**Hand-over note: hospital logistics department**

They run their own transport machines, and two in-house technicians repair them. They want a low mobile robot that drives under a meal or supply cart, couples to it and tows it along the corridors. With their sister sites they would take about 150 a year. Price matters, but so do repairs: a mid-priced machine whose wearing parts come off with hand tools.

**The carts stay as they are**
- They roll on their own casters, with a wheelbase of 900 to 1,000 mm. Empty they weigh about 50 kg, and they carry 130 kg.
- The underside is 380 mm above the floor, with 600 mm clear between the casters.
- Each has four blind sockets on a 350 mm square, 22 mm across with 50 mm mouths. Their floors lie 398 mm above the ground.
- Two magnets mark the cart's position.

**What they ask for**
- At most 750 mm long and 80 kg, so that it fits their service lift table.
- At least 0.9 m/s with a full cart, and turning on the spot.
- 10 hours on a charge. It docks by itself and is full again within 4 hours.
- Ramps of 1:12, and thresholds and lift gaps of 5 mm. Floors are mopped during the day.
- From full speed with a full cart, it stops within 0.6 m on the level.
- It notices people all round. A stop button is in reach on either side.
- If it dies in a corridor, one person frees the cart and pushes the robot aside without power, within two minutes.
- Somebody will put a foot on it or sit on it. That must not break its sensors.
- Soup gets spilled, and it is wiped down daily.

# The design

## What a full cart asks of the floor

Robot and full cart weigh 70 + 180 = 250 kg. A 1:12 ramp asks 250 × 9.81 / 12 = 204 N, and rolling at 2 per cent adds 49 N: 253 N in all. I assume a friction of 0.6 dry and 0.3 wet. The robot's own weight puts an estimated 280 N on its two drive tyres, which grip with 168 N. It would spin, so grip decides the layout.

## Borrowing weight from the cart

| Question | Option | At the brief's limits | Result |
|---|---|---|---|
| Grip | Own weight only | 168 N against 253 N | Lost |
| | Rigid pins | At a ramp's foot the cart moves about 20 mm against the robot: they lose the load or take all of it | Lost |
| | Sprung pins | Share the load and follow the cart | Chosen |
| Drive wheels | Fixed to the chassis with four casters | Six points on an uneven floor: a tyre can hang free | Lost |
| | Each on its own spring | 315 N per tyre would take 630 of the lone robot's 687 N | Lost |
| | Rocker with a front caster | Tyre load grows with the cart's | Chosen |
| Lifting the pins | Four jacks | Four drives to keep level and to release by hand | Lost |
| | One screw under a cross | One motor, one hand release | Chosen |

## Pins that push back

Lowered, the pins reach 370 mm and pass 10 mm under the cart. A 50 mm stroke would take them to 420 mm, so the socket floors push them back 22 mm of their 44 mm. Each spring gives 5.1 N/mm and starts 17 mm compressed: 39 × 5.1 = 199 N per pin, about 790 N for four.

Fully pushed back, a spring carries 61 × 5.1 = 310 N. Its stress is 1.21 × 8 × 310 × 16.8 / (π × 2.5³) = 1,030 MPa, 54 per cent of the wire's strength; it is shot peened.

An empty cart weighs only 490 N, so full stroke would lift it. Optical sensors under the two rear pins show when the pins rise again, and the lift stops there.

The tip is 10 mm across, so a 50 mm mouth catches it up to 20 mm off centre. Two magnetic sensors find the cart's magnets through the top plate.

## One screw for four pins

- **Force:** 790 N plus about 45 N of moving weight, against 900 N rated. At 30 per cent efficiency the Tr14x2 screw needs 900 × 0.002 / (2π × 0.3) = 0.95 Nm. Through 24:56 teeth that is 0.41 Nm before gear losses; the motor gives 0.45 Nm. This is too close for an assumed efficiency: the motor's current must be measured under a full cart, and above its rated 2.5 A a stronger motor is needed.
- **Speed:** 840 × 24/56 × 2 / 60 = 12 mm/s, or 4.2 s for the stroke.
- **Holding:** the thread rises only 2 in 41, so it locks itself and needs no brake.
- **Carrier:** 10 mm S355. With all pins fully back, the hub sees 2 × 310 × 175 = 108,500 Nmm. Taking both countersinks at full depth leaves 29 mm of width: 108,500 / (29 × 100 / 6) = 224 MPa, against a yield of 355.
- **Dead battery:** a 5 mm key through the left cover turns a second pinion: 25 × 56/24 / 2 = 29 turns.

## Rockers that load the tyres

The pivot is 72 mm ahead of the axle. With the casters trailing, 790 × 225/297 × 103/175 = 352 N of the pins' load reaches the tyres, which makes about 630 N.

Pulling uphill draws 182 N through the pins at about 390 mm height. This takes 182 × (340/297 × 103/175 − 50/175) = 71 N off the tyres. The remaining 559 N grips with 335 N dry, above the 253 N needed. For the robot alone, whose inertia acts at about 170 mm, the low pivot at 50 mm nearly cancels the shift.

Each rocker swings 5 degrees each way, 72 × sin 5° = 6.3 mm at the wheel, between rubber buffers and a fork on the frame.

## Drives that meet in the middle

| Per wheel | Needed | Given |
|---|---|---|
| Torque on the ramp | 253 / 2 × 0.1 = 12.7 Nm | 0.64 × 30 × 0.9 = 17 Nm |
| Speed | 86 rpm | 3,000 / 30 = 100 rpm, 1.05 m/s |
| Brake on the ramp | 10.2 Nm | 0.64 × 30 = 19 Nm |

Gearbox, motor, brake and encoder lie on the axle line and end 6 mm from the robot's middle. Two 6004 bearings straddle the tyre's centre plane, and a spline with play drives the axle, so the wheel load stays out of the gears.

## Pieces for 150 robots a year

This volume pays for simple forming tools, but not for moulds or dies.

| Pieces | Material | Process and what it asks |
|---|---|---|
| Decks, frames, tunnel, bulkheads, forks | 304, 3 and 4 mm | Laser, bend, weld; tabs place the frames |
| Upper deck | 5052, 4 mm | Laser; bolted, so the lift is built on a bench |
| Covers, hatch, neck | ABS | Vacuum formed, routed; four covers, so that each draws off its tool |
| Lugs, button cups | ABS | Printed, glued in |
| Swing arms, pivot blocks, lift housing | 6061 | Milled; the arm fits both sides |
| Bearing housings, rims | 6061 | Turned; running seats in one chucking |
| Top plate | 6061, 8 mm | Milled, powder coated |
| Axles | 42CrMo4 | Turned, spline slotted |
| Pins | Stainless 420 | Turned, hardened, ground |
| Guide tubes, guide bushes | 6061, acetal | Turned; bushes float until the tubes centre them |
| Gear, pinions | C45 | Hobbed |
| Battery rails and strips | Acetal | Sawn, then milled |

Motors, gearboxes, brakes, casters, tyres, battery, scanners and controllers are bought.

## Seeing people, and stopping

A safety scanner looks out through a low notch at each end. Pressure-sensitive edges run along the flanks. Both stop buttons and both edges drop two contactors in series, and the spring-applied brakes close.

The flank edges lie inside the shell's widest line. They find feet, but not an upright leg. Turns on the spot are therefore held to 0.1 m/s at the corners.

## Cables and service

Motor leads leave a loop at each rocker. Walls have grommets, and leads in the bay are tied to a welded bar. With the top plate off, a lid opens a 190 × 104 mm window over fuses and plugs.

Order of assembly: weldment; pivot shaft and scanners; electronics; drives from the sides; upper deck with its lift; wheels; covers; top plate; battery. A wheel comes off with one M8 screw, once the top plate, its side cover and the safety edge in front of it are off. The battery slides out at the rear.

## Check against the brief

The model still lacks one change that this list asks for before release: the sensors that find legs at the flanks.

- **Fits under the cart:** met; 370 mm high with pins down, under 380, and 540 mm wide, within 600.
- **Length and mass:** length met, 670 mm of 750; mass 70 kg of 80 by estimate, to be weighed.
- **Speed, turning:** met; 0.95 m/s against 0.9, as the safety controller caps the drives' 1.05 m/s for wet stops, two driven wheels on one axle line.
- **10 hours:** 25.6 × 50 / 110 W = 11.6 h, but the 110 W are an estimated average; to be tested.
- **Docking, and charging in 4 hours:** two copper contacts at the rear meet the dock; 50 Ah / 20 A = 2.5 h plus the final taper. Both are to be tested.
- **1:12 ramp:** met dry. Wet, it counts as missed until the tyres are tested: at a friction of 0.3, 0.3 × 630 = 189 N cannot hold 204 N. The drive tyres are therefore of soft polyurethane, 75 Shore A, with 36 cross grooves 4 mm deep. Before release they must be shown to grip with at least 0.5 there, as 253 / 559 = 0.45 leaves nothing to spare; they may cost wear. Until they pass a test on a mopped ramp with a full cart, wet ramps must be closed to it.
- **Ramp foot and crest:** pins follow 22 mm against an estimated 20; to be tested.
- **5 mm thresholds:** the rockers allow 6.3 mm; climbing with a full cart is to be tested. Lift gaps are met: a 75 mm caster sinks 5² / (4 × 75) = 0.1 mm into one.
- **Stop within 0.6 m:** dry, 378 N of grip gives 0.95² / (2 × 1.51) = 0.30 m plus the brakes' delay, to be tested. Wet, it counts as missed until the tyres are shown to grip with 0.5. At 0.3 the robot would need about 0.73 m from 1.05 m/s, and from the capped 0.95 m/s still 0.60 m plus the delay. At 0.5 the cap makes it 0.95² / (2 × 0.5 × 630 / 250) = 0.36 m plus the delay, to be tested.
- **People all round:** at front and rear, the scanners' view past a cart's casters is to be tested; missed for upright legs at the flanks. Before release, safety sensors must find legs there too, with and without a cart; to be tested. Their type, place and fields have to be worked out first: wheels and rockers fill the flanks behind the covers, and a cart's casters can stand 30 mm beside the shell, where they must neither trip the sensors nor hide a leg.
- **Stop buttons:** one on each side, 258 mm above the floor; the reach to them under a cart is to be tested.
- **Dead robot:** 29 turns and two pull handles that open the brakes; the two minutes are to be tested.
- **Foot or sitter:** about 300 N on the plate's front edge lifts the rear casters. The chassis nods onto two skids with the scanner 2 mm clear; to be tested. The rear edge has no skids, and overhangs casters that have swung forward by 298 − 175 = 123 mm. The load that tips it there must be worked out; if a sitter reaches it, the rear needs skids too.
- **Spills:** a sponge seal at the neck and an O-ring round each pin; to be tested.
- **Daily wiping:** not shown. The left grille, open for the fan's air, can let in water: a wet-wiping test must show that none reaches the electronics. Some disinfectants crack ABS: the buyer must name the cleaning agents, and the covers be tested with them.
- **Repairs by hand tools:** met for wheels, casters and battery. Worn tyres, wheel bearings, pivot bushes and the pin collars' sleeves are press fits: the buyer must be asked whether the technicians have a press, or else get wheels, hubs, arms and collars ready pressed.
- **Price:** not costed; this must be done before release.

design.py (build123d, millimetres) builds the pieces and their assembly, and ends with product, the parts list, where each made piece names the folder of its shop programs. Its other words: bodies: what moves as one, the first standing still; joins: how the copies of a body hold; joints: a tree, each at 0 in the pose drawn; stops: copies that meet at the end of a range; couples: gears, screws, belts and cables; rolls: how it runs on the floor; springs: their two ends; cables: drawn only; order: each copy with the way it comes from, and how far; show: about six seconds of the product at work; along: threaded on before the wire is fixed; yearly: how many are made in a year; spec: the ratings, loads, sizes and flows of such a product; drives: what moves each axis; tools: tool points with their payload. Part 1 of 4:

FILE: design.py
"""Low under-cart towing robot for hospitals.

A welded stainless chassis stands on two rear casters and two sprung rockers, each with a drive wheel and a front caster.
Four sprung pins rise through the black top plate into the sockets of a cart, and take part of its weight, which the
rockers pass on to the tyres. The front faces -y; "right" is the +x side.
"""
import functools
import math

from build123d import *


SIDES, HANDS = (1, -1), ("right", "left")
CORNERS = [(i, j) for i in SIDES for j in SIDES]
UP, DOWN, RIGHT, LEFT, BACK, AHEAD = (0, 0, 1), (0, 0, -1), (1, 0, 0), (-1, 0, 0), (0, 1, 0), (0, -1, 0)
STANDS = (Align.CENTER, Align.CENTER, Align.MIN)
HANGS = (Align.CENTER, Align.CENTER, Align.MAX)
PITCH = {3: 0.5, 4: 0.7, 5: 0.8, 6: 1.0, 8: 1.25, 10: 1.5}  # ISO 261, coarse
CLEAR = {3: 3.4, 4: 4.5, 5: 5.5, 6: 6.6, 8: 9, 10: 11}  # ISO 273, medium
LEAD_IN = 0.5
FLOAT_HOLE = 5  # for the M4 screws of pieces that are centred before they are tightened

# ---- Shell. A plan is: length, width, radius of the ends, of the sides, of the corners.
LENGTH, WIDTH, END_R, SIDE_R = 670, 540, 700, 4000
PLAN = (LENGTH, WIDTH, END_R, SIDE_R, 135)
OPENING = (606, 446, 640, 4000, 92)
SKIRT_Z, WAIST_Z = 28, 130
BELLY_R, FLANK_R, FLANK_DEG, SHOULDER_R, SHOULDER_DEG = 300, 620, 13, 58, 76
WALL, GLUE = 3, 0.1
SEAM_Y, SEAM_GAP = 175, 1  # four covers, so that each draws off its tool
NOTCH_FOOT, NOTCH_HEAD, NOTCH_Z, NOTCH_R = 372, 312, 80, 15
LIGHT_Z, LIGHT_W, LIGHT_T, LIGHT_INSET = 256, 398, 12, 13
LIGHT_SLOT = (LIGHT_W + 5, LIGHT_T + 1.5, 2.5)
EYE_Z, EYE_D = 142, 24
STOP_Y, STOP_Z, STOP_FLOOR = 112, 258, 27
STOP_WELL = (72, 50)  # room for a finger on each side of the latched head
STOP_HOLE = 22.3  # IEC 60947-5-1
GRILLE_Y, GRILLE_Z, GRILLE_SLOT, GRILLE_PITCH, GRILLE_COUNT = 116, 152, (64, 4.5), 10, 7
GRILLE_FLOOR, FAN_SIZE, FAN_HOLES, FAN_T, SPEAKER_T = 15, 60, 50, 25, 10
HATCH_Z, HATCH_SIZE, HATCH_SCREW_X = 188, (324, 172, 9), 60
SONAR_X, SONAR_Z, BARREL_PITCH, BARREL_D = 183, 124, 31, 18
HANDLE_Z, BUTTON_Z, RESET_Z = (SONAR_Z + k * BARREL_PITCH for k in (1, 2, 3))
BARREL_HOLES = [(k * SONAR_X, z) for z in (SONAR_Z, BUTTON_Z, HANDLE_Z) for k in SIDES] + [(SONAR_X, RESET_Z)]
LUG_W, LUG_X, LUG_Y, LUG_T = 28, 125, 159, 7
UPPER_LUG_SCREW, LOWER_LUG_SCREW = 56, 28  # in from the waist line
STUD_H, UPPER_LUG_H, LOWER_LUG_T = 4, 11, 8.4
BUMPER_Z, BUMPER_END, SPACER_L = 22, 188, 75
BUMPER_BAND, BUMPER_EDGE, CARRIER_BAND, EDGE_LEAD = (11, 22), (19, 27), (18, 28), (243, 130, 31)  # the bands count in from the waist line
BUMPER_POSTS = [(224, 146), (224, -146), (196, 268), (196, -268)]
# Under a foot or a sitter on the plate's front, the chassis nods by 4.3 degrees onto two skids, with scanner and safety edges still 2 clear of the floor.
SKID, SKID_RECESS = (14, 7), (10, 4)

# ---- Top
PLATE = (596, 462, 620, 4000, 70)
PLATE_TOP, PLATE_T = 350, 8
PLATE_Z = PLATE_TOP - PLATE_T
NECK = (562, 432, 600, 4000, 85)
NECK_Z, NECK_WALL, NECK_FLANGE, NECK_SQUEEZE = 289, 2.5, 19, 1.3
NECK_SCREWS = [(i * x, j * y) for x, y in ((204, 95), (90, 262)) for i, j in CORNERS]
PIN_PITCH, COLLAR_D, COLLAR_H, COLLAR_SPIGOT, COLLAR_PCD = 350, 54, 8, 30, 41
COLLAR_RECESS = (8.6, 3)
PINS = [(i * PIN_PITCH / 2, j * PIN_PITCH / 2) for i, j in CORNERS]
PAD_SIZE, PAD_SCREWS = (24, 80, 4), 56
PADS = [(k * 103, -k * 38) for k in SIDES]
POST_AF, POST_PILOT, POST_RELIEF, POST_STUD = 22, (12, 3.5), (7.7, 3), (10, 24)
POST_FLOAT_HOLE, POST_WASHER = 14, (10.5, 30, 2.5)  # ISO 7093
POSTS = [(i * 160, j * 221) for i, j in CORNERS]

# ---- Chassis
DECK_Z, DECK_T, DECK_INSET = 100, 4, 14
DECK_TOP = DECK_Z + DECK_T
SHEET, THIN = 3, 2
FRAME_X, FRAME_Y, FRAME_TOP, FLANGE_X = 132, 255, 276, 182
FRAME_OUT = FRAME_X + SHEET
TAIL_Y, TAIL_TOP, TAIL_X, TAIL_CORNER = 286, 231, 200, 9
TUNNEL_Y, TUNNEL_Z, ARCH_TOP = 52, 30, 164
TAB_Y, TAB_L = (200, -248), 12
WHEEL_BAY, NOSE_BAY = 136, (66, 237)
UPPER_T, UPPER_INSET = 4, 28
UPPER_TOP = FRAME_TOP + UPPER_T
WINDOW_Y, WINDOW, LID, LID_SCREWS = -190, (190, 104), (224, 118), (208, 90)
GROMMET_D = 32
FRAME_PORTS, FRONT_PORTS, TUNNEL_PORTS = [(0, 215), (28, 185)], [(x, 135) for x in (-50, 0, 50)], [(0, 62)]
DECK_PORT, UPPER_PORTS = (0, -216), [(0, -112), (108, 0)]
# The fan blows about 20 m3/h through the left frame into the bay, which keeps its 65 W within 10 K. The air leaves by the right frame's slots and both arches.
FAN_AT, FAN_RINGS, FAN_SPOKE = (-219, 190), ((22, 28.5), (12, 19)), 3
VENT_AT, VENT_SLOT, VENT_PITCH, VENT_COUNT = (-38, 230), (30, 6), 10, 6
LOOM_BAR_AT, LOOM_BAR_D = (-48, 190), 8
CASTERS = [(i * 168, j * 200) for i, j in CORNERS]
CASTER_PLATE, CASTER_HOLES, CASTER_D, CASTER_W, CASTER_TRAIL = 60, 46, 75, 25, 25
SCANNER_Y, SCANNER_SIZE, SCANNER_HOLES = 283, 80, (56, 40)
LINER_X, LINER_Y, LINER_L, LINER_SCREWS, LINER_LIP = 120, 266, 128, 90, 14
CONTACT_X, CONTACT_Y, CONTACT_Z, CONTACT_BLOCK = 80, 306, 69, (34, 20, 42)
CONTACT_STUD, CONTACT_AF, CONTACT_WASHER, CONTACT_NUT, CABLE_LUG_T = 38, 17, 1.6, 5.2, 1.2
STRAP_AT = (-35, 60)
CLIP_REACH, CLIP_WALL, SMALL_CLIP, LARGE_CLIP = 11, 1.2, 10, 13
FRAME_CLIPS = [(y, FRAME_PORTS[port][1] - CLIP_REACH) for y, port in ((200, 0), (62, 0), (100, 1))]
UPPER_CLIPS, DECK_CLIP = [(k * (45 + CLIP_REACH), -110) for k in SIDES], (CLIP_REACH, 150)

# ---- Drive; places along the axle count from the robot's middle
WHEEL_D, WHEEL_W, TRACK, RIM_D = 200, 50, 420, 170
AXLE_Z, AXLE_D = WHEEL_D / 2, 20
WHEEL_X = (TRACK - WHEEL_W) / 2
ARM_X, ARM_T, ARM_HUB_R, ARM_TAIL, ARM_TAIL_H = 150, 26, 58, 104, 24
ARM_BORE, ARM_PCD, ARM_SCREWS = 90, 102, 6  # the gearbox reaches through the arm to the bearing housing
ARM_MID = ARM_X + ARM_T / 2
# Each swing arm is a rocker between its drive wheel and a front caster, so the tyres carry a share of all that rests on the robot: 280 N alone, 630 N with a loaded cart.
# The pivot lies low, so that pulling and braking hardly shift this share.
PIVOT_Y, PIVOT_Z, PIVOT_D, PIVOT_R, SWING = -72, 50, 20, 19, 5
PIVOT_BUSH, PIVOT_FLANGE, PIVOT_PLAY, PIVOT_BAR = (23, 10), (30, 1.5), 0.2, 22
PIVOT_BLOCK_L, PIVOT_BLOCK_R, PIVOT_SOLE, PIVOT_SCREW_Y = 54, 16, 52, (-66, -98)
PIVOT_BLOCK_X = ARM_X - PIVOT_FLANGE[1] - PIVOT_PLAY - PIVOT_BLOCK_L
PIVOT_SCREW_X = PIVOT_BLOCK_X + PIVOT_BLOCK_L / 2
NOSE_Y, NOSE_ROOT, NOSE_H, CASTER_PAD_T, NOSE_SCREWS = -222, -136, 18, 10, 24
NOSE_Z = DECK_Z + CASTER_PAD_T
PILOT_D, FLANGE_PCD, MOTOR_HOLES = 50, 70, 64  # 60 mm servo flange; 80 mm motor flange
GEARBOX_L, ADAPTER_L, MOTOR_L, BRAKE_L, ENCODER_L, DRIVE_RATIO = 84, 24, 50, 24, 12, 30  # two stages, with the motor's adapter and clamp hub
BRAKE_PCD, ENCODER_HOLES = 58, 32
ROTOR_TAIL_D, BRAKE_PRESS, BRAKE_SHOULDER = 8, 0.01, 1  # the brake's hub is pressed onto the rotor's tail, up to a shoulder that stands out of the motor
SPLINE, SPLINE_PLAY = (6, 11, 14, 3), 0.15  # ISO 14: teeth, root, tip, width. Greased and with play, it takes up the offset between gearbox and axle
LEVER_R, LEVER_Z, LEVER_SWING, HANDLE_PULL, HANDLE_END = 40, -20, 15, 10.5, 14  # the brake's hand release
HANDLE_SWITCH, HANDLE_SWITCH_Z = (26, 26, 18), -11
HOUSING_X, HOUSING_FLANGE, HOUSING_SPIGOT, PILOT_DEPTH = ARM_X + ARM_T, 8, (83, 5), 3.5  # spigot: bore, length
MOTOR_X = HOUSING_X - GEARBOX_L
BRAKE_X = MOTOR_X - MOTOR_L
ENCODER_X = BRAKE_X - BRAKE_L
WHEEL_BEARING, BEARING_X, BEARING_GAP = (20, 42, 12, 27), 187, 12  # 6004: bore, outside, width, inner ring
SEAT_L = 2 * WHEEL_BEARING[2] + BEARING_GAP
RIM_WEB, RIM_WALL, HUB_D, HUB_L, RIM_HOLES = 8, 6, 44, 26, (6, 25, 100)
RIM_KNURL = (-20, 0)  # a straight knurl on the tyre's seat takes up the scatter of the band's bore
HUB_X = WHEEL_X + WHEEL_W - RIM_WEB
SOCKET_D, SOCKET_L, SOCKET_DEPTH = 26, 6, 26
KEY, KEY_L, KEY_SEAT = 6, 20, 3.5  # DIN 6885 A
SPRING_Y, BUFFER_Y, BUFFER_H, BUFFER_TIP, SEAT_T = -130, 92, 10, 7, 3
# The spring presses the rocker's nose down with 48 N: it keeps the front caster on the floor when the robot brakes in reverse without a cart.
WHEEL_SPRING = {"wire": 2.5, "outer": 28, "active_coils": 14, "free_length": 120, "fitted_length": 92}
SPRING_Z = NOSE_Z + NOSE_H + SEAT_T
ADJUSTER_Z, ADJUSTER_T = SPRING_Z + WHEEL_SPRING["fitted_length"], 8
FORK_Y, FORK_W, FORK_L = 96, 46, 43

# ---- Coupling
STROKE, SCREW_D, SCREW_LEAD = 50, 14, 2
CARRIER_Z, CARRIER_T, CARRIER_ARM, CARRIER_HUB, CARRIER_EAR = 281, 10, (40, 20), 34, 21  # an arm's width at the middle and at its pin
TUBE_D, TUBE_L, TUBE_FLOOR, TUBE_THREAD, TUBE_PLAY = 30, 120, 6, (27, 1), 0.2
TUBE_Z = CARRIER_Z - TUBE_L
PIN_D, PIN_GIVE, PIN_TOP = 20, 44, 370  # a lowered pin stands 12 out of its collar, and passes 10 under the cart
PIN_TAIL_D, PIN_TAIL_L, PIN_TAIL_R = 12, 56, 0.8  # the tail guides the spring, and stops on the tube's floor
PIN_STEM = TUBE_FLOOR + PIN_GIVE
PIN_Z = TUBE_Z + PIN_STEM + PIN_TAIL_L
PIN_L = PIN_TOP - PIN_Z
# The cart's underside is 380 above the floor; its blind sockets are 22 across with a mouth of 50, and their floors lie at 398.
# A raised pin seats there and is pushed back 22: the four then carry 790 N of the cart's weight, which gives the tyres their grip and holds the casters down against the pull.
# The pins follow the cart 22 up and 22 down. At the foot or crest of a 1:12 ramp, a cart with a wheelbase of 1000 asks for 20.
# Under a cart lighter than 790 N, the lift stops where the pin sensors see the pins rise again, and runs on to its top only for a ramp; the springs' preload, 345 N, is less than an empty cart's weight.
PIN_SPRING = {"wire": 2.5, "outer": 19.3, "active_coils": 16.5, "free_length": 117, "fitted_length": PIN_GIVE + PIN_TAIL_L}
COLLAR_DROP = PLATE_TOP - (CARRIER_Z + CARRIER_T + STROKE)
SLEEVE, SEAL, SEAL_GROOVE, COLLAR_LIP = (23, 10), (19, 1.5), (22.3, 2.2), 20.4
SLEEVE_Z = PLATE_TOP + COLLAR_H - SLEEVE[1]
BUSH_D, BUSH_L, BUSH_FLANGE, BUSH_PCD = 38, 33, (58, 5), 50
LIFT_BEARING = (10, 26, 8, 15.1)  # 6000
BLOCK, BLOCK_H, BLOCK_HOLES, LEDGE_T, BLOCK_POCKET, RING_PCD = 62, 44, 46, 6, 44, 35
BLOCK_Z = FRAME_TOP - BLOCK_H
MODULE, PINION_TEETH, GEAR_TEETH, BACKLASH = 1.5, 24, 56, 0.1
GEAR_CENTRES = MODULE * (PINION_TEETH + GEAR_TEETH) / 2
GEAR_Z, GEAR_HUB, GEAR_W, PINION_Z, PINION_HUB, PINION_W = 207, 10, 10, 208, 8, 12
LIFT_MOTOR_D, LIFT_MOTOR_L, LIFT_PILOT, LIFT_PCD, LIFT_SHAFT = 42, 95, 25, 35, 8
RELEASE_BOX, RELEASE_H, RELEASE_D, RELEASE_SPAN, RELEASE_KEY, RELEASE_RATIO = (36, 34), 17, 10, (80, 252), (5, 8), 2  # the hand release of the pins: 29 turns of a 5 mm key
RELEASE_Z = BLOCK_Z + LEDGE_T + RELEASE_H
GEAR_COVER_R, GEAR_COVER_Z, GEAR_COVER_GAP, GEAR_COVER_WELL = 46, 205, 0.5, (10, 12)  # inside sizes; the well for the gear's nut: radius, depth
GEAR_COVER_SCREWS, GEAR_COVER_PILLAR, GEAR_COVER_SEAT = (148, 48), 12, BLOCK_Z - 6
NUT_D, NUT_PCD = 22, 32
SENSOR_Y, SENSOR_FOOT, SENSOR_GAP, END_SENSOR, END_SENSOR_NUT = -52, (26, -66), 1, (5, 30), (8, 2.7)
SENSOR_Z = (CARRIER_Z + CARRIER_T - 2, CARRIER_Z + STROKE + 2)
PIN_SENSOR, PIN_SENSOR_Z, PIN_SENSOR_HOLES, SENSOR_TAB = (32, 20, 12), 128, 24, (58, 20)
CART_SENSOR, CART_SENSOR_Z = (12, 70), PLATE_Z - 2  # they stand on the upper deck and find the cart's magnets through plate and pads, so the top has no leads

# ---- Supply and controls
BATTERY, BATTERY_Y, RAIL_T = (244, 221.5, 160), 61, 5
RAIL_X, RAIL_Y, RAIL_SIZE, RAIL_SCREWS = 112, 187, (32, 258, 16), 140
RAIL_RAMP, RAIL_FLARE, STRIP, STRIP_RAMP, STRIP_SCREWS = (15, 15), (5, 6), (20, 220, 6), (3, 15), 160  # ramps and flares: depth, angle
GUIDE_X, GUIDE_Y, BACKSTOP_Z = 100, 172, (135, 245)
PLUG_AT, PLUG_BODY, PLUG_SCREWS = (-72, 190), (70, 46), 88
PLUG_NOSE, PLUG_FLANGE, PLUG_FLOAT, PLUG_LEAD = (50, 26), (104, 56, 4), 2, 3
RETAINER, RETAINER_T, RETAINER_SCREW_X, FOAM_X, PAD_FOAM = (318, 44), 4, 150, 95, 5
DRIVER, DRIVER_HOLES, DRIVERS = (130, 70, 30), (110, 44), [(-125, 151), (-125, 231)]
COMPUTER, COMPUTER_HOLES, COMPUTER_AT = (150, 100, 46), (130, 70), (-130, 164)
SAFETY, SAFETY_HOLES, SAFETY_AT = (156, 44, 42), (120, 20), (-138, 244)
BOX, BOX_SCREWS, CONVERTER_AT, RADIO_AT = (76, 48, 22), 88, (-72, 192), (72, 192)
CONTACTORS, FUSE_AT, GROUND_AT, FLOOR_SCREWS = [(32, -92), (-32, -92)], (32, -170), (-32, -170), 56
RESISTOR_AT, RESISTOR = (0, -92), (16, 40, 16)
CAMERA_Y, CAMERA_HOLES, CAMERA_FOOT = -298, 22, (20, -280)
BOARD_T, STANDOFF_H = 1.6, 10
CONTROL_BOARD, CONTROL_HOLES, CONTROL_Z = (170, 100), [(x, k * 45) for x in (-80, 0, 80) for k in SIDES], 206
LIGHT_BOARD, LIGHT_HOLES, LIGHT_BOARD_Z = (370, 30), (-112, 0, 112), 252
LIGHT_BACK, LIGHT_SCREWS = -271, [(70, -288), (-70, -288)]
PLUG_H = 8
DRIVER_PLUGS = {"plus": (48, -16), "minus": (28, -16), "motor": (-46, -16), "encoder": (-46, 16), "bus in": (48, 16), "bus out": (28, 16), "torque off": (0, 16),
                "logic in": (5, -16), "logic out": (-20, -16)}
COMPUTER_PLUGS = {name: (17 * k - 60, 34) for k, name in enumerate(("supply", "front scanner", "bus", "camera", "radio", "safety", "rear scanner", "speaker"))}
SAFETY_PLUGS = {name: (17 * k - 68, y) for y, names in (
    (10, ("supply", "left driver", "right driver", "left edge", "right edge", "left stop", "right stop", "left handle", "right handle")),
    (-10, ("front scanner", "computer", "contactor 1", "contactor 2", "release", "left encoder", "right encoder", "rear scanner", "reset"))) for k, name in enumerate(names)}
BATTERY_PINS = {"plus": (19, 7), "minus": (5, 7), "charge plus": (19, -7), "charge minus": (5, -7), "bus": (-18, 7), "wake": (-18, -7)}
CONTROL_PLUGS = {"supply": (-64, -38), "converter": (-46, -38), "safety": (-28, -38), "left brake": (-10, -38), "right brake": (12, -38), "fan": (34, -38),
                 "light": (56, -38), "lift motor": (74, -22), "drive logic": (74, 1), "lift encoder": (74, 22), "computer": (-74, 22), "drivers": (-74, 4), "battery": (-74, -14),
                 "pin 1": (-62, 38), "low end": (-46, 38), "high end": (-30, 38), "cart 1": (-14, 38), "cart 2": (14, 38), "sonar 1": (30, 38), "sonar 2": (46, 38), "pin 2": (62, 38)}
LIGHT_PLUG = (88, -9)


# ======================================================================== sketches and places that pieces share
def at(point, z_dir=UP, x_dir=None):
    """A place whose z axis points along z_dir."""
    return Plane(origin=point, x_dir=x_dir or (BACK if z_dir[0] else RIGHT), z_dir=z_dir).location


def square(pitch_x, pitch_y=None, about=(0, 0)):
    return [(about[0] + i * pitch_x / 2, about[1] + j * (pitch_y or pitch_x) / 2) for i, j in CORNERS]


def circle_of(pcd, count, start=0, about=(0, 0)):
    turns = [math.radians(start + 360 * k / count) for k in range(count)]
    return [(about[0] + pcd / 2 * math.cos(t), about[1] + pcd / 2 * math.sin(t)) for t in turns]


def outline(plan, inset=0):
    """A plan of eight tangent arcs: bowed ends, bowed sides, round corners."""
    length, width, end_r, side_r, corner_r = plan
    end, side = Vector(0, length / 2 - end_r), Vector(width / 2 - side_r, 0)
    apart, way = (side - end).length, (side - end).normalized()
    along = ((end_r - corner_r) ** 2 - (side_r - corner_r) ** 2 + apart ** 2) / (2 * apart)
    centre = end + way * along + Vector(way.Y, -way.X) * math.sqrt((end_r - corner_r) ** 2 - along ** 2)
    to_end, to_side = (centre - end).normalized(), (centre - side).normalized()
    p, m, q = (centre + v * (corner_r - inset) for v in (to_end, (to_end + to_side).normalized(), to_side))
    with BuildSketch() as sketch:
        with BuildLine():
            for k in SIDES:
                ThreePointArc((-p.X, k * p.Y), (0, k * (length / 2 - inset)), (p.X, k * p.Y))
                ThreePointArc((k * q.X, q.Y), (k * (width / 2 - inset), 0), (k * q.X, -q.Y))
            for i, j in CORNERS:
                ThreePointArc(*[(i * v.X, j * v.Y) for v in (p, m, q)])
        make_face()
    return sketch.sketch


def skin_inset(z, wall=0):
    """How far the skin lies inside the waist line at height z."""
    sin, cos = math.sin(math.radians(FLANK_DEG)), math.cos(math.radians(FLANK_DEG))
    if z <= WAIST_Z + (FLANK_R - wall) * sin:
        radius = BELLY_R if z < WAIST_Z else FLANK_R
        return radius - math.sqrt((radius - wall) ** 2 - (z - WAIST_Z) ** 2)
    reach = FLANK_R - SHOULDER_R
    return FLANK_R - reach * cos - math.sqrt((SHOULDER_R - wall) ** 2 - (z - WAIST_Z - reach * sin) ** 2)


@functools.cache
def skin(wall=0):
    """The body under the skin: belly, flank and shoulder, swept round the plan."""
    sin = math.sin(math.radians(FLANK_DEG))
    levels = (SKIRT_Z - 12, WAIST_Z, WAIST_Z + (FLANK_R - wall) * sin,
              WAIST_Z + (FLANK_R - SHOULDER_R) * sin + (SHOULDER_R - wall) * math.sin(math.radians(SHOULDER_DEG)))
    faces = [outline(PLAN, skin_inset(z, wall)).face().moved(Pos(0, 0, z)) for z in (levels[0], levels[-1])]
    for arc in outline(PLAN).edges():
        start, outward = arc @ 0, (arc @ 0 - arc.arc_center).normalized()
        for low, high in zip(levels, levels[1:]):
            rib = Edge.make_three_point_arc(*[start - outward * skin_inset(z, wall) + Vector(0, 0, z) for z in (low, (low + high) / 2, high)])
            faces.append(Face.revolve(rib, math.degrees(arc.length / arc.radius), Axis(arc.arc_center, outward.cross(arc % 0))))
    return Solid(Shell(faces))


@functools.cache
def shell():
    """The white shell in one piece, from which the covers are cut."""
    with BuildPart() as part:
        add(skin())
        add(skin(WALL), mode=Mode.SUBTRACT)
        split(bisect_by=Plane.XY.offset(SKIRT_Z))
        extrude(Plane.XY.offset(FRAME_TOP) * outline(OPENING), PLATE_TOP - FRAME_TOP, dir=UP, mode=Mode.SUBTRACT)
    return part.part


def on_end(x, k):
    """A place on the waist line of the rear (k = 1) or the front, with y pointing out."""
    return Rot(0, 0, 90 - 90 * k) * Pos(0, LENGTH / 2 - END_R) * Rot(0, 0, -k * math.degrees(math.asin(x / END_R))) * Pos(0, END_R)


def on_side(k, y):
    """A place on the waist line of the right (k = 1) or the left side, with y pointing out."""
    return Rot(0, 0, -90 * k) * Pos(0, WIDTH / 2 - SIDE_R) * Rot(0, 0, k * math.degrees(math.asin(y / SIDE_R))) * Pos(0, SIDE_R)


LUG_PLACES = [on_end(x, k) for k in (-1, 1) for x in (LUG_X, -LUG_X)] + [on_side(k, y) for k in SIDES for y in (LUG_Y, -LUG_Y)]


def lug_screws(inset):
    return [tuple((place * Pos(0, -inset)).position)[:2] for place in LUG_PLACES]


def behind_end():
    return skin(WALL + GLUE).moved(Pos(0, -LENGTH / 2))


def behind_side():
    return skin(WALL + GLUE).moved(Pos(0, -WIDTH / 2) * Rot(0, 0, 90))


def notch():
    slope = (NOTCH_FOOT - NOTCH_HEAD) / 2 / (NOTCH_Z - SKIRT_Z)
    foot, head = NOTCH_FOOT / 2 + slope * SKIRT_Z, NOTCH_HEAD / 2
    with BuildSketch() as sketch:
        Polygon((-foot, 0), (foot, 0), (head, NOTCH_Z), (-head, NOTCH_Z), align=None)
        fillet(sketch.vertices().group_by(Axis.Y)[-1], NOTCH_R)
    return sketch.sketch


def front_openings():
    with BuildSketch() as sketch:
        add(notch())
        with Locations((0, LIGHT_Z)):
            RectangleRounded(*LIGHT_SLOT)
        with Locations((0, EYE_Z)):
            Circle(EYE_D / 2 + 1)
    return sketch.sketch


def rear_openings():
    with BuildSketch() as sketch:
        add(notch())
        with Locations((0, HATCH_Z)):
            RectangleRounded(*HATCH_SIZE)
        with Locations(*BARREL_HOLES):
            Circle(BARREL_D / 2 + 1)
    return sketch.sketch


def side_openings():
    with BuildSketch() as sketch:
        with Locations((STOP_Y, STOP_Z)):
            SlotOverall(*STOP_WELL)
        with Locations((GRILLE_Y, GRILLE_Z)), GridLocations(0, GRILLE_PITCH, 1, GRILLE_COUNT):
            SlotOverall(*GRILLE_SLOT)
    return sketch.sketch


def left_openings():
    with BuildSketch() as sketch:
        add(side_openings())
        add(discs((RELEASE_D - 2, [(0, RELEASE_Z)])))  # for the key that winds the pins down
    return sketch.sketch


def hatch_outline():
    with BuildSketch() as sketch:
        with Locations((0, HATCH_Z)):
            RectangleRounded(HATCH_SIZE[0] - 2 * SEAM_GAP, HATCH_SIZE[1] - 2 * SEAM_GAP, HATCH_SIZE[2] - SEAM_GAP)
            with Locations((HATCH_SCREW_X, 0), (-HATCH_SCREW_X, 0)):
                Circle(4.5, mode=Mode.SUBTRACT)
    return sketch.sketch


def bent(thickness, *points):
    """The section of a bent sheet about its middle line; the inside radius is one thickness."""
    with BuildSketch() as sketch:
        with BuildLine():
            FilletPolyline(*points, radius=1.5 * thickness)
        trace(line_width=thickness)
    return sketch.sketch


def discs(*rows):
    """Round holes as a sketch; each row is a diameter and its centres."""
    with BuildSketch() as sketch:
        for diameter, centres in rows:
            with Locations(*centres):
                Circle(diameter / 2)
    return sketch.sketch


def half_section(*points):
    """A profile (radius, z) to revolve about z."""
    with BuildSketch(Plane.XZ) as sketch:
        Polygon(*points, align=None)
    return sketch.sketch


def drill_depth(size, depth):
    return depth + 2 * PITCH[size]


@functools.cache
def tapped(size, depth):
    """A blind tapped hole from z = 0 down: thread, core hole and the drill's point."""
    core, floor = (size - PITCH[size]) / 2, -drill_depth(size, depth)
    with BuildPart() as part:
        revolve(half_section((0, 0), (size / 2, 0), (size / 2, -depth), (core, -depth), (core, floor), (0, floor - core * math.tan(math.radians(20)))), Axis.Z)
    return part.part


def gear_outline(teeth):
    """Involute teeth of 20 degrees, a tooth on +x."""
    pitch_r, angle = MODULE * teeth / 2, math.radians(20)
    base, tip, root = pitch_r * math.cos(angle), pitch_r + MODULE, pitch_r - 1.25 * MODULE
    involute = lambda a: math.tan(a) - a
    half = lambda r: (math.pi * MODULE / 2 - BACKLASH) / (2 * pitch_r) + involute(angle) - involute(math.acos(min(base / r, 1)))
    polar = lambda r, a: (r * math.cos(a), r * math.sin(a))
    foot = max(base, root)
    with BuildSketch() as sketch:
        with BuildLine():
            for k in range(teeth):
                mid = 2 * math.pi * k / teeth
                for hand in SIDES:
                    ThreePointArc(*[polar(r, mid + hand * half(r)) for r in (foot, (foot + tip) / 2, tip)])
                    if foot > root:
                        Line(polar(root, mid + hand * half(root)), polar(foot, mid + hand * half(foot)))
                Line(polar(tip, mid - half(tip)), polar(tip, mid + half(tip)))
                Line(polar(root, mid + half(root)), polar(root, mid + 2 * math.pi / teeth - half(root)))
        make_face()
    return sketch.sketch


# ======================================================================== covers
def make_front_cover():
    with BuildPart() as part:
        add(shell())
        split(bisect_by=Plane.XZ.offset(SEAM_Y))
        extrude(Plane.XZ * front_openings(), LENGTH, dir=AHEAD, mode=Mode.SUBTRACT)
    return part.part


def make_rear_cover():
    with BuildPart() as part:
        add(shell())
        split(bisect_by=Plane.XZ.offset(-SEAM_Y), keep=Keep.BOTTOM)
        extrude(Plane.XZ * rear_openings(), LENGTH, dir=BACK, mode=Mode.SUBTRACT)
    return part.part


def make_right_cover():
    with BuildPart() as part:
        add(shell())
        Box(WIDTH, 2 * (SEAM_Y - SEAM_GAP), PLATE_TOP, align=(Align.MIN, Align.CENTER, Align.MIN), mode=Mode.INTERSECT)
        extrude(Plane.YZ * side_openings(), WIDTH, dir=RIGHT, mode=Mode.SUBTRACT)
    return part.part


def make_left_cover():
    with BuildPart() as part:
        add(shell())
        Box(WIDTH, 2 * (SEAM_Y - SEAM_GAP), PLATE_TOP, align=(Align.MAX, Align.CENTER, Align.MIN), mode=Mode.INTERSECT)
        extrude(Plane.YZ * left_openings(), WIDTH, dir=LEFT, mode=Mode.SUBTRACT)
    return part.part


def make_battery_hatch():
    with BuildPart() as part:
        extrude(Plane.XZ.offset(-TAIL_Y) * hatch_outline(), 60, dir=BACK)
        add(shell(), mode=Mode.INTERSECT)
    return part.part


def make_hatch_block():  # glued behind the hatch
    with BuildPart() as part:
        seat = Plane.XZ.offset(-TAIL_Y - RETAINER_T)
        with BuildSketch(seat):
            with Locations((0, HATCH_Z)):
                SlotCenterToCenter(2 * HATCH_SCREW_X, 30)
                Rectangle(2 * HATCH_SCREW_X - 30, 20, mode=Mode.SUBTRACT)
        extrude(amount=-60)
        add(skin(WALL + GLUE), mode=Mode.INTERSECT)
        screws = [(k * HATCH_SCREW_X, HATCH_Z) for k in SIDES]
        extrude(seat * discs((CLEAR[4], screws)), 60, dir=BACK, mode=Mode.SUBTRACT)
        extrude(seat.offset(-LUG_T) * discs((9, screws)), 60, dir=BACK, mode=Mode.SUBTRACT)
    return part.part


def make_upper_lug():  # glued under a cover's shoulder, screwed down to the upper deck
    with BuildPart() as part:
        with Locations((0, 0, UPPER_TOP)):
            Box(LUG_W, UPPER_LUG_SCREW + 6, LUG_T, align=(Align.CENTER, Align.MAX, Align.MIN))
            Box(LUG_W, 31, UPPER_LUG_H, align=(Align.CENTER, Align.MAX, Align.MIN))
        add(behind_end(), mode=Mode.INTERSECT)
        with Locations((0, -UPPER_LUG_SCREW, UPPER_TOP + LUG_T)):
            Hole(CLEAR[4] / 2)
    return part.part


def make_lower_lug():  # glued into a cover's belly, screwed up to the deck
    with BuildPart() as part:
        with Locations((0, 0, DECK_Z)):
            Box(LUG_W, LOWER_LUG_SCREW + 6, LOWER_LUG_T, align=(Align.CENTER, Align.MAX, Align.MAX))
            Box(LUG_W, 14, DECK_Z - NOTCH_Z - 2, align=(Align.CENTER, Align.MAX, Align.MAX))
        add(behind_end(), mode=Mode.INTERSECT)
        with Locations((0, -LOWER_LUG_SCREW, DECK_Z)):
            Hole(CLEAR[4] / 2)
    return part.part


def make_side_lug():  # glued into a side cover's belly; it drops over a stud on the deck, so that the cover lifts off from above
    with BuildPart() as part:
        with Locations((0, 0, DECK_TOP + LUG_T)):
            Box(LUG_W, LOWER_LUG_SCREW + 8, LUG_T, align=(Align.CENTER, Align.MAX, Align.MAX))
            Box(LUG_W, DECK_INSET - 1, 25, align=(Align.CENTER, Align.MAX, Align.MAX))
        add(behind_side(), mode=Mode.INTERSECT)
        with Locations((0, -LOWER_LUG_SCREW, DECK_TOP + LUG_T)):
            Hole(CAP[4][0] / 2 + 0.3)
    return part.part


def stop_well(wall=0):
    with BuildSketch() as sketch:
        with Locations((0, STOP_Z)):
            SlotOverall(STOP_WELL[0] + 2 * wall, STOP_WELL[1] + 2 * wall)
    return sketch.sketch


def make_stop_cup():
    with BuildPart() as part:
        floor = Plane.XZ.offset(STOP_FLOOR)
        extrude(floor.offset(WALL) * stop_well(5), 40, dir=BACK)
        add(behind_side(), mode=Mode.INTERSECT)
        extrude(floor * stop_well(), 40, dir=BACK, mode=Mode.SUBTRACT)
        extrude(floor * discs((STOP_HOLE, [(0, STOP_Z)])), WALL, dir=AHEAD, mode=Mode.SUBTRACT)
    return part.part


def make_grille_frame():  # carries the speaker; the left grille stays open and lets in the fan's air
    with BuildPart() as part:
        floor = Plane.XZ.offset(GRILLE_FLOOR)
        with BuildSketch(floor):
            with Locations((0, GRILLE_Z)):
                RectangleRounded(FAN_SIZE + 16, FAN_SIZE + 16, 6)
                Circle(FAN_SIZE / 2 - 1, mode=Mode.SUBTRACT)
        extrude(amount=-GRILLE_FLOOR)
        add(behind_side(), mode=Mode.INTERSECT)
        extrude(floor * discs((4, square(FAN_HOLES, about=(0, GRILLE_Z)))), 7, dir=BACK, mode=Mode.SUBTRACT)
    return part.part


def make_light_guide():
    with BuildPart() as part:
        with BuildSketch():
            add(outline(PLAN, LIGHT_INSET))
            with Locations((0, LIGHT_BACK)):
                Rectangle(LIGHT_W, 100, align=(Align.CENTER, Align.MAX), mode=Mode.INTERSECT)
            add(discs((CLEAR[5], LIGHT_SCREWS)), mode=Mode.SUBTRACT)
        extrude(amount=LIGHT_T)
    return part.part


def bumper_band(outer, inner):
    with BuildSketch() as sketch:
        add(outline(PLAN, outer))
        add(outline(PLAN, inner), mode=Mode.SUBTRACT)
        with Locations((BUMPER_END, 0)):
            Rectangle(WIDTH, LENGTH, align=(Align.MIN, Align.CENTER), mode=Mode.INTERSECT)
    return sketch.sketch


def make_bumper_carrier():
    with BuildPart() as part:
        with BuildSketch():
            add(bumper_band(*CARRIER_BAND))
            with Locations(*BUMPER_POSTS[:2]), Locations((7, 0)):
                SlotCenterToCenter(14, 15)
            with Locations(*BUMPER_POSTS[2:]):
                Circle(7.5)
            add(discs((CLEAR[5], BUMPER_POSTS)), mode=Mode.SUBTRACT)
        extrude(amount=SHEET)
    return part.part


def make_bumper():
    """A safety edge that is bonded over the carrier's rim, with its lead on one side of the middle and its end resistor on the other."""
    low, high = BUMPER_EDGE
    with BuildPart() as part:
        extrude(Plane.XY.offset(low) * bumper_band(*BUMPER_BAND), high - low, dir=UP)
        extrude(Plane.XY.offset(BUMPER_Z) * bumper_band(*CARRIER_BAND), SHEET, dir=UP, mode=Mode.SUBTRACT)
        with Locations(*[(EDGE_LEAD[0], k * EDGE_LEAD[1], BUMPER_Z + SHEET) for k in SIDES]):
            Box(9, 14, high - BUMPER_Z - SHEET, align=STANDS)
            Cylinder(2.5, EDGE_LEAD[2] - BUMPER_Z - SHEET, align=STANDS)
    return part.part


def make_skid():  # under a front post of the bumper
    with BuildPart() as part:
        Cylinder(SKID[0] / 2, SKID[1], align=STANDS)
        chamfer(part.edges().group_by(Axis.Z)[-1], LEAD_IN)
        with Locations((0, 0, SKID[1])):
            CounterBoreHole(CLEAR[5] / 2, SKID_RECESS[0] / 2, SKID_RECESS[1])
    return part.part


def make_notch_liner():
    with BuildPart() as part:
        extrude(Plane.YZ * bent(THIN, (THIN / 2, -SPACER_L), (THIN / 2, -THIN / 2), (20, -THIN / 2)), LINER_L / 2, both=True)
        with Locations(*[(k * LINER_SCREWS / 2, LINER_LIP) for k in SIDES]):
            Hole(CLEAR[4] / 2, THIN)
    return part.part


# ======================================================================== top
def neck_body(wall=0, below=0):
    """The neck flares from the plate down into the shell's opening."""
    with BuildPart() as part:
        share = lambda z: (z - NECK_Z) / (PLATE_Z - NECK_Z)
        plan = lambda z: tuple(a + (b - a) * share(z) for a, b in zip(OPENING, NECK))
        loft([Plane.XY.offset(z) * outline(plan(z), wall + 1.5 * (1 - share(z))) for z in (NECK_Z - below, PLATE_Z - wall)])
        fillet(part.edges().group_by(Axis.Z)[-1], 6 - wall)
    return part.part


def neck_window():
    with BuildSketch() as sketch:
        add(outline(NECK, NECK_FLANGE))
        add(discs((2 * CARRIER_EAR + 6, PINS)))  # for the raised carrier's ears
    return sketch.sketch


def make_neck():
    with BuildPart() as part:
        add(neck_body())
        add(neck_body(NECK_WALL, 2), mode=Mode.SUBTRACT)
        with BuildSketch(Plane.XY.offset(PLATE_Z)):
            add(neck_window())
            add(discs((CLEAR[4], NECK_SCREWS)))  # a size up, so that the neck can grow with heat
        extrude(amount=-NECK_WALL, mode=Mode.SUBTRACT)
    return part.part


def make_neck_seal():
    """A sponge strip round the neck's foot, along the shell's edge, which squeezes it: spills run off over the shell."""
    with BuildPart() as part:
        extrude(Plane.XY.offset(NECK_Z + 0.5) * outline(OPENING, -NECK_SQUEEZE), PLATE_Z - NECK_Z, dir=UP)
        add(skin(-0.5), mode=Mode.INTERSECT)
        add(skin(WALL + 1), mode=Mode.SUBTRACT)
        add(neck_body(), mode=Mode.SUBTRACT)
    return part.part


COLLAR_SCREWS = [p for pin in PINS for p in circle_of(COLLAR_PCD, 3, 90, pin)]
PAD_HOLES = [(x, y + k * PAD_SCREWS / 2) for x, y in PADS for k in SIDES]
SUNK = {4: 9.2, 5: 11.4, 6: 13.7, 8: 18.2}  # countersinks for ISO 10642 heads


def make_top_plate():
    with BuildPart() as part:
        extrude(outline(PLATE), PLATE_T, dir=UP)
        chamfer(part.edges().group_by(Axis.Z)[-1], 1.5)
        extrude(discs((COLLAR_SPIGOT + 1, PINS), (4, COLLAR_SCREWS + PAD_HOLES)), PLATE_T, dir=UP, mode=Mode.SUBTRACT)
        with Locations(*[(x, y, PLATE_T) for x, y in POSTS]):
            CounterSinkHole(CLEAR[8] / 2, SUNK[8] / 2, counter_sink_angle=90)
        with Locations(*[at((x, y, 0), DOWN) for x, y in NECK_SCREWS]):
            add(tapped(3, 5), mode=Mode.SUBTRACT)
    return part.part


def make_pin_collar():
    outer, spigot, sleeve, groove, lip = COLLAR_D / 2, COLLAR_SPIGOT / 2, SLEEVE[0] / 2, SEAL_GROOVE[0] / 2, COLLAR_LIP / 2
    seat = SLEEVE_Z - PLATE_TOP
    with BuildPart() as part:
        revolve(half_section((lip, -COLLAR_DROP), (spigot - LEAD_IN, -COLLAR_DROP), (spigot, LEAD_IN - COLLAR_DROP), (spigot, 0), (outer, 0), (outer, COLLAR_H - 2),
                             (outer - 2, COLLAR_H), (sleeve + LEAD_IN, COLLAR_H), (sleeve, COLLAR_H - LEAD_IN), (sleeve, seat), (groove, seat),
                             (groove, seat - SEAL_GROOVE[1]), (lip, seat - SEAL_GROOVE[1])), Axis.Z)
        with Locations((0, 0, COLLAR_H)), Locations(*circle_of(COLLAR_PCD, 3, 90)):
            CounterBoreHole(FLOAT_HOLE / 2, COLLAR_RECESS[0] / 2, COLLAR_RECESS[1])
    return part.part


def make_sensor_pad():
    with BuildPart() as part:
        with BuildSketch():
            SlotOverall(PAD_SIZE[1], PAD_SIZE[0], rotation=90)
        extrude(amount=PAD_SIZE[2])
        chamfer(part.edges().group_by(Axis.Z)[-1], 1.5)
        with Locations(*[(0, k * PAD_SCREWS / 2, PAD_SIZE[2]) for k in SIDES]):
            CounterSinkHole(CLEAR[4] / 2, SUNK[4] / 2, counter_sink_angle=90)
    return part.part


def make_plate_post():  # its pilot sits in the upper deck, and a loose nut draws it down onto the frame
    (pilot, step), (relief, width), (size, length) = POST_PILOT, POST_RELIEF, POST_STUD
    with BuildPart() as part:
        extrude(hexagon(POST_AF), PLATE_Z - UPPER_TOP, dir=UP)
        revolve(half_section((0, 0), (pilot / 2, 0), (pilot / 2, LEAD_IN - step), (pilot / 2 - LEAD_IN, -step), (relief / 2, -step), (relief / 2, -step - width), (size / 2, -step - width),
                             (size / 2, 1 - length), (size / 2 - 1, -length), (0, -length)), Axis.Z)
        with Locations((0, 0, PLATE_Z - UPPER_TOP)):
            add(tapped(8, 16), mode=Mode.SUBTRACT)
    return part.part


# ======================================================================== chassis
BUMPER_HOLES = [(k * x, k * y) for k in SIDES for x, y in BUMPER_POSTS]
LINER_HOLES = [(i * LINER_X + j * LINER_SCREWS / 2, LINER_Y + LINER_LIP) for i, j in CORNERS]
PIVOT_HOLES = [(k * PIVOT_SCREW_X, y) for k in SIDES for y in PIVOT_SCREW_Y]
FRONT_CASTERS, REAR_CASTERS = CASTERS[1::2], CASTERS[::2]
CLINCH_HOLE = 8.7
FLOOR_HOLES = [(x, y + k * FLOOR_SCREWS / 2) for x, y in (*CONTACTORS, FUSE_AT, GROUND_AT, RESISTOR_AT) for k in SIDES]
CAMERA_FOOT_HOLES = [(k * CAMERA_FOOT[0] / 2, CAMERA_FOOT[1]) for k in SIDES]
RAIL_HOLES = [(i * RAIL_X, RAIL_Y + j * RAIL_SCREWS / 2) for i, j in CORNERS]
CONTACT_HOLES = [(i * CONTACT_X + j * 10, CONTACT_Y - 1) for i, j in CORNERS]


def deck_sketch(k):
    """The rear (k = 1) or front half of the deck, with what both halves carry."""
    half = lambda points: [(x, y) for x, y in points if y * k > 0]
    with BuildSketch() as sketch:
        add(outline(PLAN, DECK_INSET))
        with Locations((0, k * (TUNNEL_Y + LENGTH / 4))):
            Rectangle(WIDTH, LENGTH / 2, mode=Mode.INTERSECT)
        with Locations(*[(i * (FRAME_OUT + 100), 0) for i in SIDES]):
            RectangleRounded(200, 2 * WHEEL_BAY, 2, mode=Mode.SUBTRACT)
        with Locations(*[(i * (FRAME_X + SHEET / 2), TAB_Y[k < 0]) for i in SIDES]):
            Rectangle(SHEET + 0.3, TAB_L + 0.3, mode=Mode.SUBTRACT)
        add(discs((4, half(lug_screws(LOWER_LUG_SCREW)) + [(x, k * y) for x, y in LINER_HOLES])), mode=Mode.SUBTRACT)
    return sketch.sketch


def deck_sinks(k):
    """These screws lie flush, so that the drives and the battery slide over them."""
    return [(x, y, DECK_T) for x, y in BUMPER_HOLES + CONTACT_HOLES + square(*SCANNER_HOLES, (0, k * SCANNER_Y)) if y * k > 0]


def make_front_deck():
    with BuildPart() as part:
        with BuildSketch():
            add(deck_sketch(-1))
            with Locations(*[(k * (FRAME_OUT + NOSE_BAY[0] / 2), -TUNNEL_Y) for k in SIDES]):
                RectangleRounded(NOSE_BAY[0], NOSE_BAY[1] - TUNNEL_Y, 2, align=(Align.CENTER, Align.MAX), mode=Mode.SUBTRACT)
            add(discs((CLEAR[6], PIVOT_HOLES), (4, FLOOR_HOLES), (3, CAMERA_FOOT_HOLES), (GROMMET_D, [DECK_PORT])), mode=Mode.SUBTRACT)
        extrude(amount=DECK_T)
        with Locations(*deck_sinks(-1)):
            CounterSinkHole(CLEAR[5] / 2, SUNK[5] / 2, counter_sink_angle=90)
    return part.part


def make_rear_deck():
    with BuildPart() as part:
        with BuildSketch():
            add(deck_sketch(1))
            add(discs((4, RAIL_HOLES), (CLINCH_HOLE, [p for c in REAR_CASTERS for p in square(CASTER_HOLES, about=c)]), (3, [DECK_CLIP])), mode=Mode.SUBTRACT)
        extrude(amount=DECK_T)
        with Locations(*deck_sinks(1)):
            CounterSinkHole(CLEAR[5] / 2, SUNK[5] / 2, counter_sink_angle=90)
    return part.part


def make_motor_tunnel():
    wall, floor = TUNNEL_Y + SHEET / 2, TUNNEL_Z + SHEET / 2
    with BuildPart() as part:
        extrude(Plane.YZ * bent(SHEET, (-wall, DECK_Z), (-wall, floor), (wall, floor), (wall, DECK_Z)), FRAME_X, both=True)
        extrude(Plane.XZ * discs((GROMMET_D, TUNNEL_PORTS)), LENGTH, both=True, mode=Mode.SUBTRACT)
        extrude(Plane.XZ * discs((CLEAR[5], [STRAP_AT])), LENGTH, dir=BACK, mode=Mode.SUBTRACT)
    return part.part


SPRING_BOLTS = [(k * ARM_MID, SPRING_Y) for k in SIDES]


@functools.cache
def side_frame():
    """The right-hand frame with the holes that both frames have."""
    middle, bend = FRAME_X + SHEET / 2, 2 * SHEET
    with BuildPart() as part:
        with BuildSketch(Plane.YZ.offset(FRAME_X)):
            Polygon((-FRAME_Y, DECK_TOP), (FRAME_Y, DECK_TOP), (FRAME_Y + 3, DECK_TOP + 3), (TAIL_Y - bend, DECK_TOP + 3), (TAIL_Y - bend, TAIL_TOP), (FRAME_Y + 12, TAIL_TOP),
                    (FRAME_Y, TAIL_TOP + 12), (FRAME_Y, FRAME_TOP - bend), (-FRAME_Y, FRAME_TOP - bend), align=None)
            with Locations((0, DECK_Z)):
                RectangleRounded(2 * TUNNEL_Y, 2 * (ARCH_TOP - DECK_Z), 14, mode=Mode.SUBTRACT)
            with Locations(*[(y, DECK_TOP) for y in TAB_Y]):
                Rectangle(TAB_L, 2 * SHEET)
            add(discs((GROMMET_D, FRAME_PORTS), (3, FRAME_CLIPS), (LOOM_BAR_D + 0.3, [LOOM_BAR_AT])), mode=Mode.SUBTRACT)
        extrude(amount=SHEET)
        extrude(Plane.XZ * bent(SHEET, (middle, FRAME_TOP - 2 * bend), (middle, FRAME_TOP - SHEET / 2), (FLANGE_X, FRAME_TOP - SHEET / 2)), FRAME_Y, both=True)
        extrude(Plane.XY.offset(DECK_TOP + 3) * bent(SHEET, (middle, TAIL_Y - 2 * bend), (middle, TAIL_Y - SHEET / 2), (TAIL_X, TAIL_Y - SHEET / 2)), TAIL_TOP - DECK_TOP - 3, dir=UP)
        chamfer(part.edges().filter_by(Axis.Y).group_by(Axis.X)[-1].sort_by(Axis.Z)[-1], TAIL_CORNER)
        with BuildSketch(Plane.XY.offset(FRAME_TOP)):
            with Locations(*[(x + 10, y) for x, y in PINS[:2]]):
                RectangleRounded(BUSH_FLANGE[0] + 26, BUSH_FLANGE[0] + 4, 10)
            add(discs((CLEAR[10], SPRING_BOLTS[:1])))
        extrude(amount=-SHEET, mode=Mode.SUBTRACT)
        extrude(Plane.XZ.offset(-TAIL_Y) * discs((CLINCH_HOLE, [(RETAINER_SCREW_X, HATCH_Z)]), (BARREL_D + 0.5, BARREL_HOLES[:-1:2])), SHEET, dir=AHEAD, mode=Mode.SUBTRACT)
    return part.part


RIGHT_FRAME_HOLES = square(*COMPUTER_HOLES, COMPUTER_AT) + square(*SAFETY_HOLES, SAFETY_AT)
LEFT_FRAME_HOLES = [p for place in DRIVERS for p in square(*DRIVER_HOLES, place)]

def make_right_frame():  # its two post holes place the upper deck
    with BuildPart() as part:
        add(side_frame())
        with BuildSketch(Plane.YZ):
            add(discs((CLEAR[4], RIGHT_FRAME_HOLES)))
            with Locations(VENT_AT), GridLocations(0, VENT_PITCH, 1, VENT_COUNT):
                SlotOverall(*VENT_SLOT)
        extrude(amount=FRAME_OUT, dir=RIGHT, mode=Mode.SUBTRACT)
        extrude(Plane.XY.offset(FRAME_TOP) * discs((CLEAR[10], POSTS[:2])), SHEET, dir=DOWN, mode=Mode.SUBTRACT)
        extrude(Plane.XZ.offset(-TAIL_Y) * discs((BARREL_D + 0.5, BARREL_HOLES[-1:])), SHEET, dir=AHEAD, mode=Mode.SUBTRACT)
    return part.part


def fan_grille():
    with BuildSketch() as sketch:
        with Locations(FAN_AT):
            for inner, outer in FAN_RINGS:
                Circle(outer)
                Circle(inner, mode=Mode.SUBTRACT)
            for turn in (45, -45):
                Rectangle(FAN_SIZE, FAN_SPOKE, rotation=turn, mode=Mode.SUBTRACT)
        add(discs((3, square(FAN_HOLES, about=FAN_AT))))
    return sketch.sketch


def make_left_frame():  # its post holes leave 2 each way for the lean of the welded frames
    with BuildPart() as part:
        mirror(side_frame(), Plane.YZ)
        extrude(Plane.YZ * discs((CLEAR[4], LEFT_FRAME_HOLES), (RELEASE_D + 2, [(0, RELEASE_Z)])), FRAME_OUT, dir=LEFT, mode=Mode.SUBTRACT)
        extrude(Plane.YZ * fan_grille(), FRAME_OUT, dir=LEFT, mode=Mode.SUBTRACT)
        extrude(Plane.XY.offset(FRAME_TOP) * discs((POST_FLOAT_HOLE, POSTS[2:])), SHEET, dir=DOWN, mode=Mode.SUBTRACT)
    return part.part


def make_loom_bar():  # welded across the bay; the leads are tied to it
    with BuildPart() as part:
        Cylinder(LOOM_BAR_D / 2, 2 * FRAME_OUT)
    return part.part


def bulkhead_sketch():
    with BuildSketch() as sketch:
        with Locations((0, DECK_TOP)):
            Rectangle(2 * FRAME_X, FRAME_TOP - 2 * SHEET - DECK_TOP, align=(Align.CENTER, Align.MIN))
        chamfer(sketch.vertices().group_by(Axis.Y)[0], 6)
    return sketch.sketch


CONTROL_STANDOFFS = [(x, CONTROL_Z + y) for x, y in CONTROL_HOLES]
LIGHT_STANDOFFS = [(x, LIGHT_BOARD_Z - 8) for x in LIGHT_HOLES]
BOX_HOLES = [(x + k * BOX_SCREWS / 2, z) for x, z in (CONVERTER_AT, RADIO_AT) for k in SIDES]
BACKSTOP_HOLES = [(k * STRIP_SCREWS / 2, z) for z in BACKSTOP_Z for k in SIDES]
GUIDE_HOLES = square(2 * GUIDE_X, STRIP_SCREWS, (0, GUIDE_Y))
PLUG_HOLES = [(PLUG_AT[0] + k * PLUG_SCREWS / 2, PLUG_AT[1]) for k in SIDES]


def make_front_bulkhead():
    with BuildPart() as part:
        with BuildSketch():
            add(bulkhead_sketch())
            add(discs((GROMMET_D, FRONT_PORTS), (3, CONTROL_STANDOFFS + LIGHT_STANDOFFS + BOX_HOLES)), mode=Mode.SUBTRACT)
        extrude(amount=SHEET)
    return part.part


def make_rear_bulkhead():
    with BuildPart() as part:
        with BuildSketch():
            add(bulkhead_sketch())
            with Locations(PLUG_AT):
                RectangleRounded(PLUG_BODY[0] + 2, PLUG_BODY[1] + 2, 2, mode=Mode.SUBTRACT)
            with Locations((0, FRAME_TOP)):  # props the upper deck next to the lift
                Rectangle(160, 4 * SHEET, align=(Align.CENTER, Align.MAX))
            add(discs((3, PLUG_HOLES), (4, BACKSTOP_HOLES)), mode=Mode.SUBTRACT)
        extrude(amount=SHEET)
    return part.part


def jaw_height(way):
    """How high over the axle the upper (way = 1) or lower buffer's tip stands at the end of the swing."""
    turn = math.radians(way * SWING)
    y, z = BUFFER_Y + BUFFER_TIP - PIVOT_Y, AXLE_Z + way * (ARM_TAIL_H / 2 + BUFFER_H) - PIVOT_Z
    return round(PIVOT_Z + y * math.sin(turn) + z * math.cos(turn) - AXLE_Z, 1)


FORK_GAP, FORK_Z = jaw_height(1) - jaw_height(-1), AXLE_Z + (jaw_height(1) + jaw_height(-1)) / 2


def make_stop_fork():
    web, jaw = DECK_T / 2, (FORK_GAP + DECK_T) / 2
    with BuildPart() as part:
        extrude(Plane.XZ * bent(DECK_T, (FORK_L, jaw), (web, jaw), (web, -jaw), (FORK_L, -jaw)), FORK_W / 2, both=True)
    return part.part


def make_sensor_tab():  # welded to the frame; it holds a pin sensor under a pin's stem
    with BuildPart() as part:
        with BuildSketch():
            with Locations((FRAME_OUT - PIN_PITCH / 2, 0)):
                Rectangle(*SENSOR_TAB, align=(Align.MIN, Align.CENTER))
            add(discs((3, circle_of(PIN_SENSOR_HOLES, 2))), mode=Mode.SUBTRACT)
        extrude(amount=SHEET)
    return part.part


BUSH_TURNS = [135 if x * y > 0 else 45 for x, y in PINS]  # the screws end beside the carrier's arms, and are tightened from below once its tubes have centred the bushes
BUSH_SCREWS = [p for pin, turn in zip(PINS, BUSH_TURNS) for p in circle_of(BUSH_PCD, 2, turn, pin)]
LID_HOLES = square(*LID_SCREWS, (0, WINDOW_Y))
SENSOR_FOOT_HOLES = [(k * SENSOR_FOOT[0] / 2, SENSOR_FOOT[1]) for k in SIDES]
UPPER_SINKS, BOLT_WINDOW = [(x, y, UPPER_T) for x, y in square(BLOCK_HOLES)], 26  # the carrier comes down to 1 over the deck


def make_upper_deck():
    with BuildPart() as part:
        with BuildSketch():
            add(outline(PLAN, UPPER_INSET))
            with Locations(*[(k * WIDTH / 2, STOP_Y) for k in SIDES]):
                RectangleRounded(2 * (STOP_FLOOR + 12), STOP_WELL[0] + 10, 4, mode=Mode.SUBTRACT)
                RectangleRounded(2 * (STOP_FLOOR + 54), 48, 8, mode=Mode.SUBTRACT)
            with Locations((0, WINDOW_Y)):  # with the top plate and the lid off, a hand reaches the fuses and plugs through this window
                RectangleRounded(*WINDOW, 20, mode=Mode.SUBTRACT)
            add(discs((BUSH_D + 1.2, PINS), (POST_PILOT[0] + 0.3, POSTS), (BOLT_WINDOW, SPRING_BOLTS), (BLOCK_POCKET + 2, [(0, 0)]),
                      (LIFT_MOTOR_D + 4, [(GEAR_CENTRES, 0)]), (GROMMET_D, UPPER_PORTS), (CART_SENSOR[0] + 0.5, PADS), (3, UPPER_CLIPS),
                      (4, BUSH_SCREWS + SENSOR_FOOT_HOLES + LIGHT_SCREWS + LID_HOLES + GUIDE_HOLES + lug_screws(UPPER_LUG_SCREW))), mode=Mode.SUBTRACT)
        extrude(amount=UPPER_T)
        with Locations(*UPPER_SINKS):
            CounterSinkHole(CLEAR[5] / 2, SUNK[5] / 2, counter_sink_angle=90)
    return part.part


def make_service_lid():
    with BuildPart() as part:
        with BuildSketch():
            RectangleRounded(*LID, 8)
            add(discs((CLEAR[4], square(*LID_SCREWS))), mode=Mode.SUBTRACT)
        extrude(amount=THIN)
    return part.part


def make_camera_bracket():
    with BuildPart() as part:
        height = EYE_Z - DECK_TOP
        extrude(Plane.YZ * bent(THIN, (THIN / 2, height + 17), (THIN / 2, THIN / 2), (26, THIN / 2)), 17, both=True)
        extrude(Plane.XZ * discs((14, [(0, height)]), (CLEAR[3], square(CAMERA_HOLES, about=(0, height)))), THIN, dir=BACK, mode=Mode.SUBTRACT)
        extrude(discs((CLEAR[3], [(x, y - CAMERA_Y) for x, y in CAMERA_FOOT_HOLES])), THIN, dir=UP, mode=Mode.SUBTRACT)
    return part.part


def run_of(ramp):
    depth, angle = ramp
    return depth / math.tan(math.radians(angle))


def ramps(length, top, ramp):
    """Seen from the side, what two ramps take off the ends of a face at height top."""
    with BuildSketch() as sketch:
        Polygon((length / 2, top - ramp[0]), (length / 2, top), (length / 2 - run_of(ramp), top), align=None)
        mirror(about=Plane.YZ)
    return sketch.sketch


RAIL_FENCE = BATTERY[0] / 2 + 0.5 - RAIL_X


def make_battery_rail():  # runs out to the hatch's sill; both ends are ramped and flared, so that left and right are alike
    width, length, height = RAIL_SIZE
    with BuildPart() as part:
        Box(width, length, height, align=STANDS)
        with Locations((RAIL_FENCE, 0, RAIL_T)):
            Box(width, length, height, align=(Align.MAX, Align.CENTER, Align.MIN), mode=Mode.SUBTRACT)
        extrude(Plane.XY.offset(RAIL_T).rotated((0, 0, 90)) * ramps(length, -RAIL_FENCE, RAIL_FLARE), height, dir=UP, mode=Mode.SUBTRACT)
        extrude(Plane.YZ * ramps(length, height, RAIL_RAMP), width, both=True, mode=Mode.SUBTRACT)
        with Locations(*[(0, k * RAIL_SCREWS / 2, RAIL_T) for k in SIDES]):
            CounterSinkHole(CLEAR[4] / 2, SUNK[4] / 2 + 0.4, counter_sink_angle=90)
    return part.part


def make_battery_strip():  # two under the upper deck hold the pack down, and two on the bulkhead stop it short of its plug's frame
    width, length, height = STRIP
    with BuildPart() as part:
        Box(width, length, height, align=STANDS)
        extrude(Plane.YZ * ramps(length, height, STRIP_RAMP), width, both=True, mode=Mode.SUBTRACT)
        with Locations(*[(0, k * STRIP_SCREWS / 2, height) for k in SIDES]):
            CounterSinkHole(CLEAR[4] / 2, SUNK[4] / 2 + 0.4, counter_sink_angle=90)
    return part.part
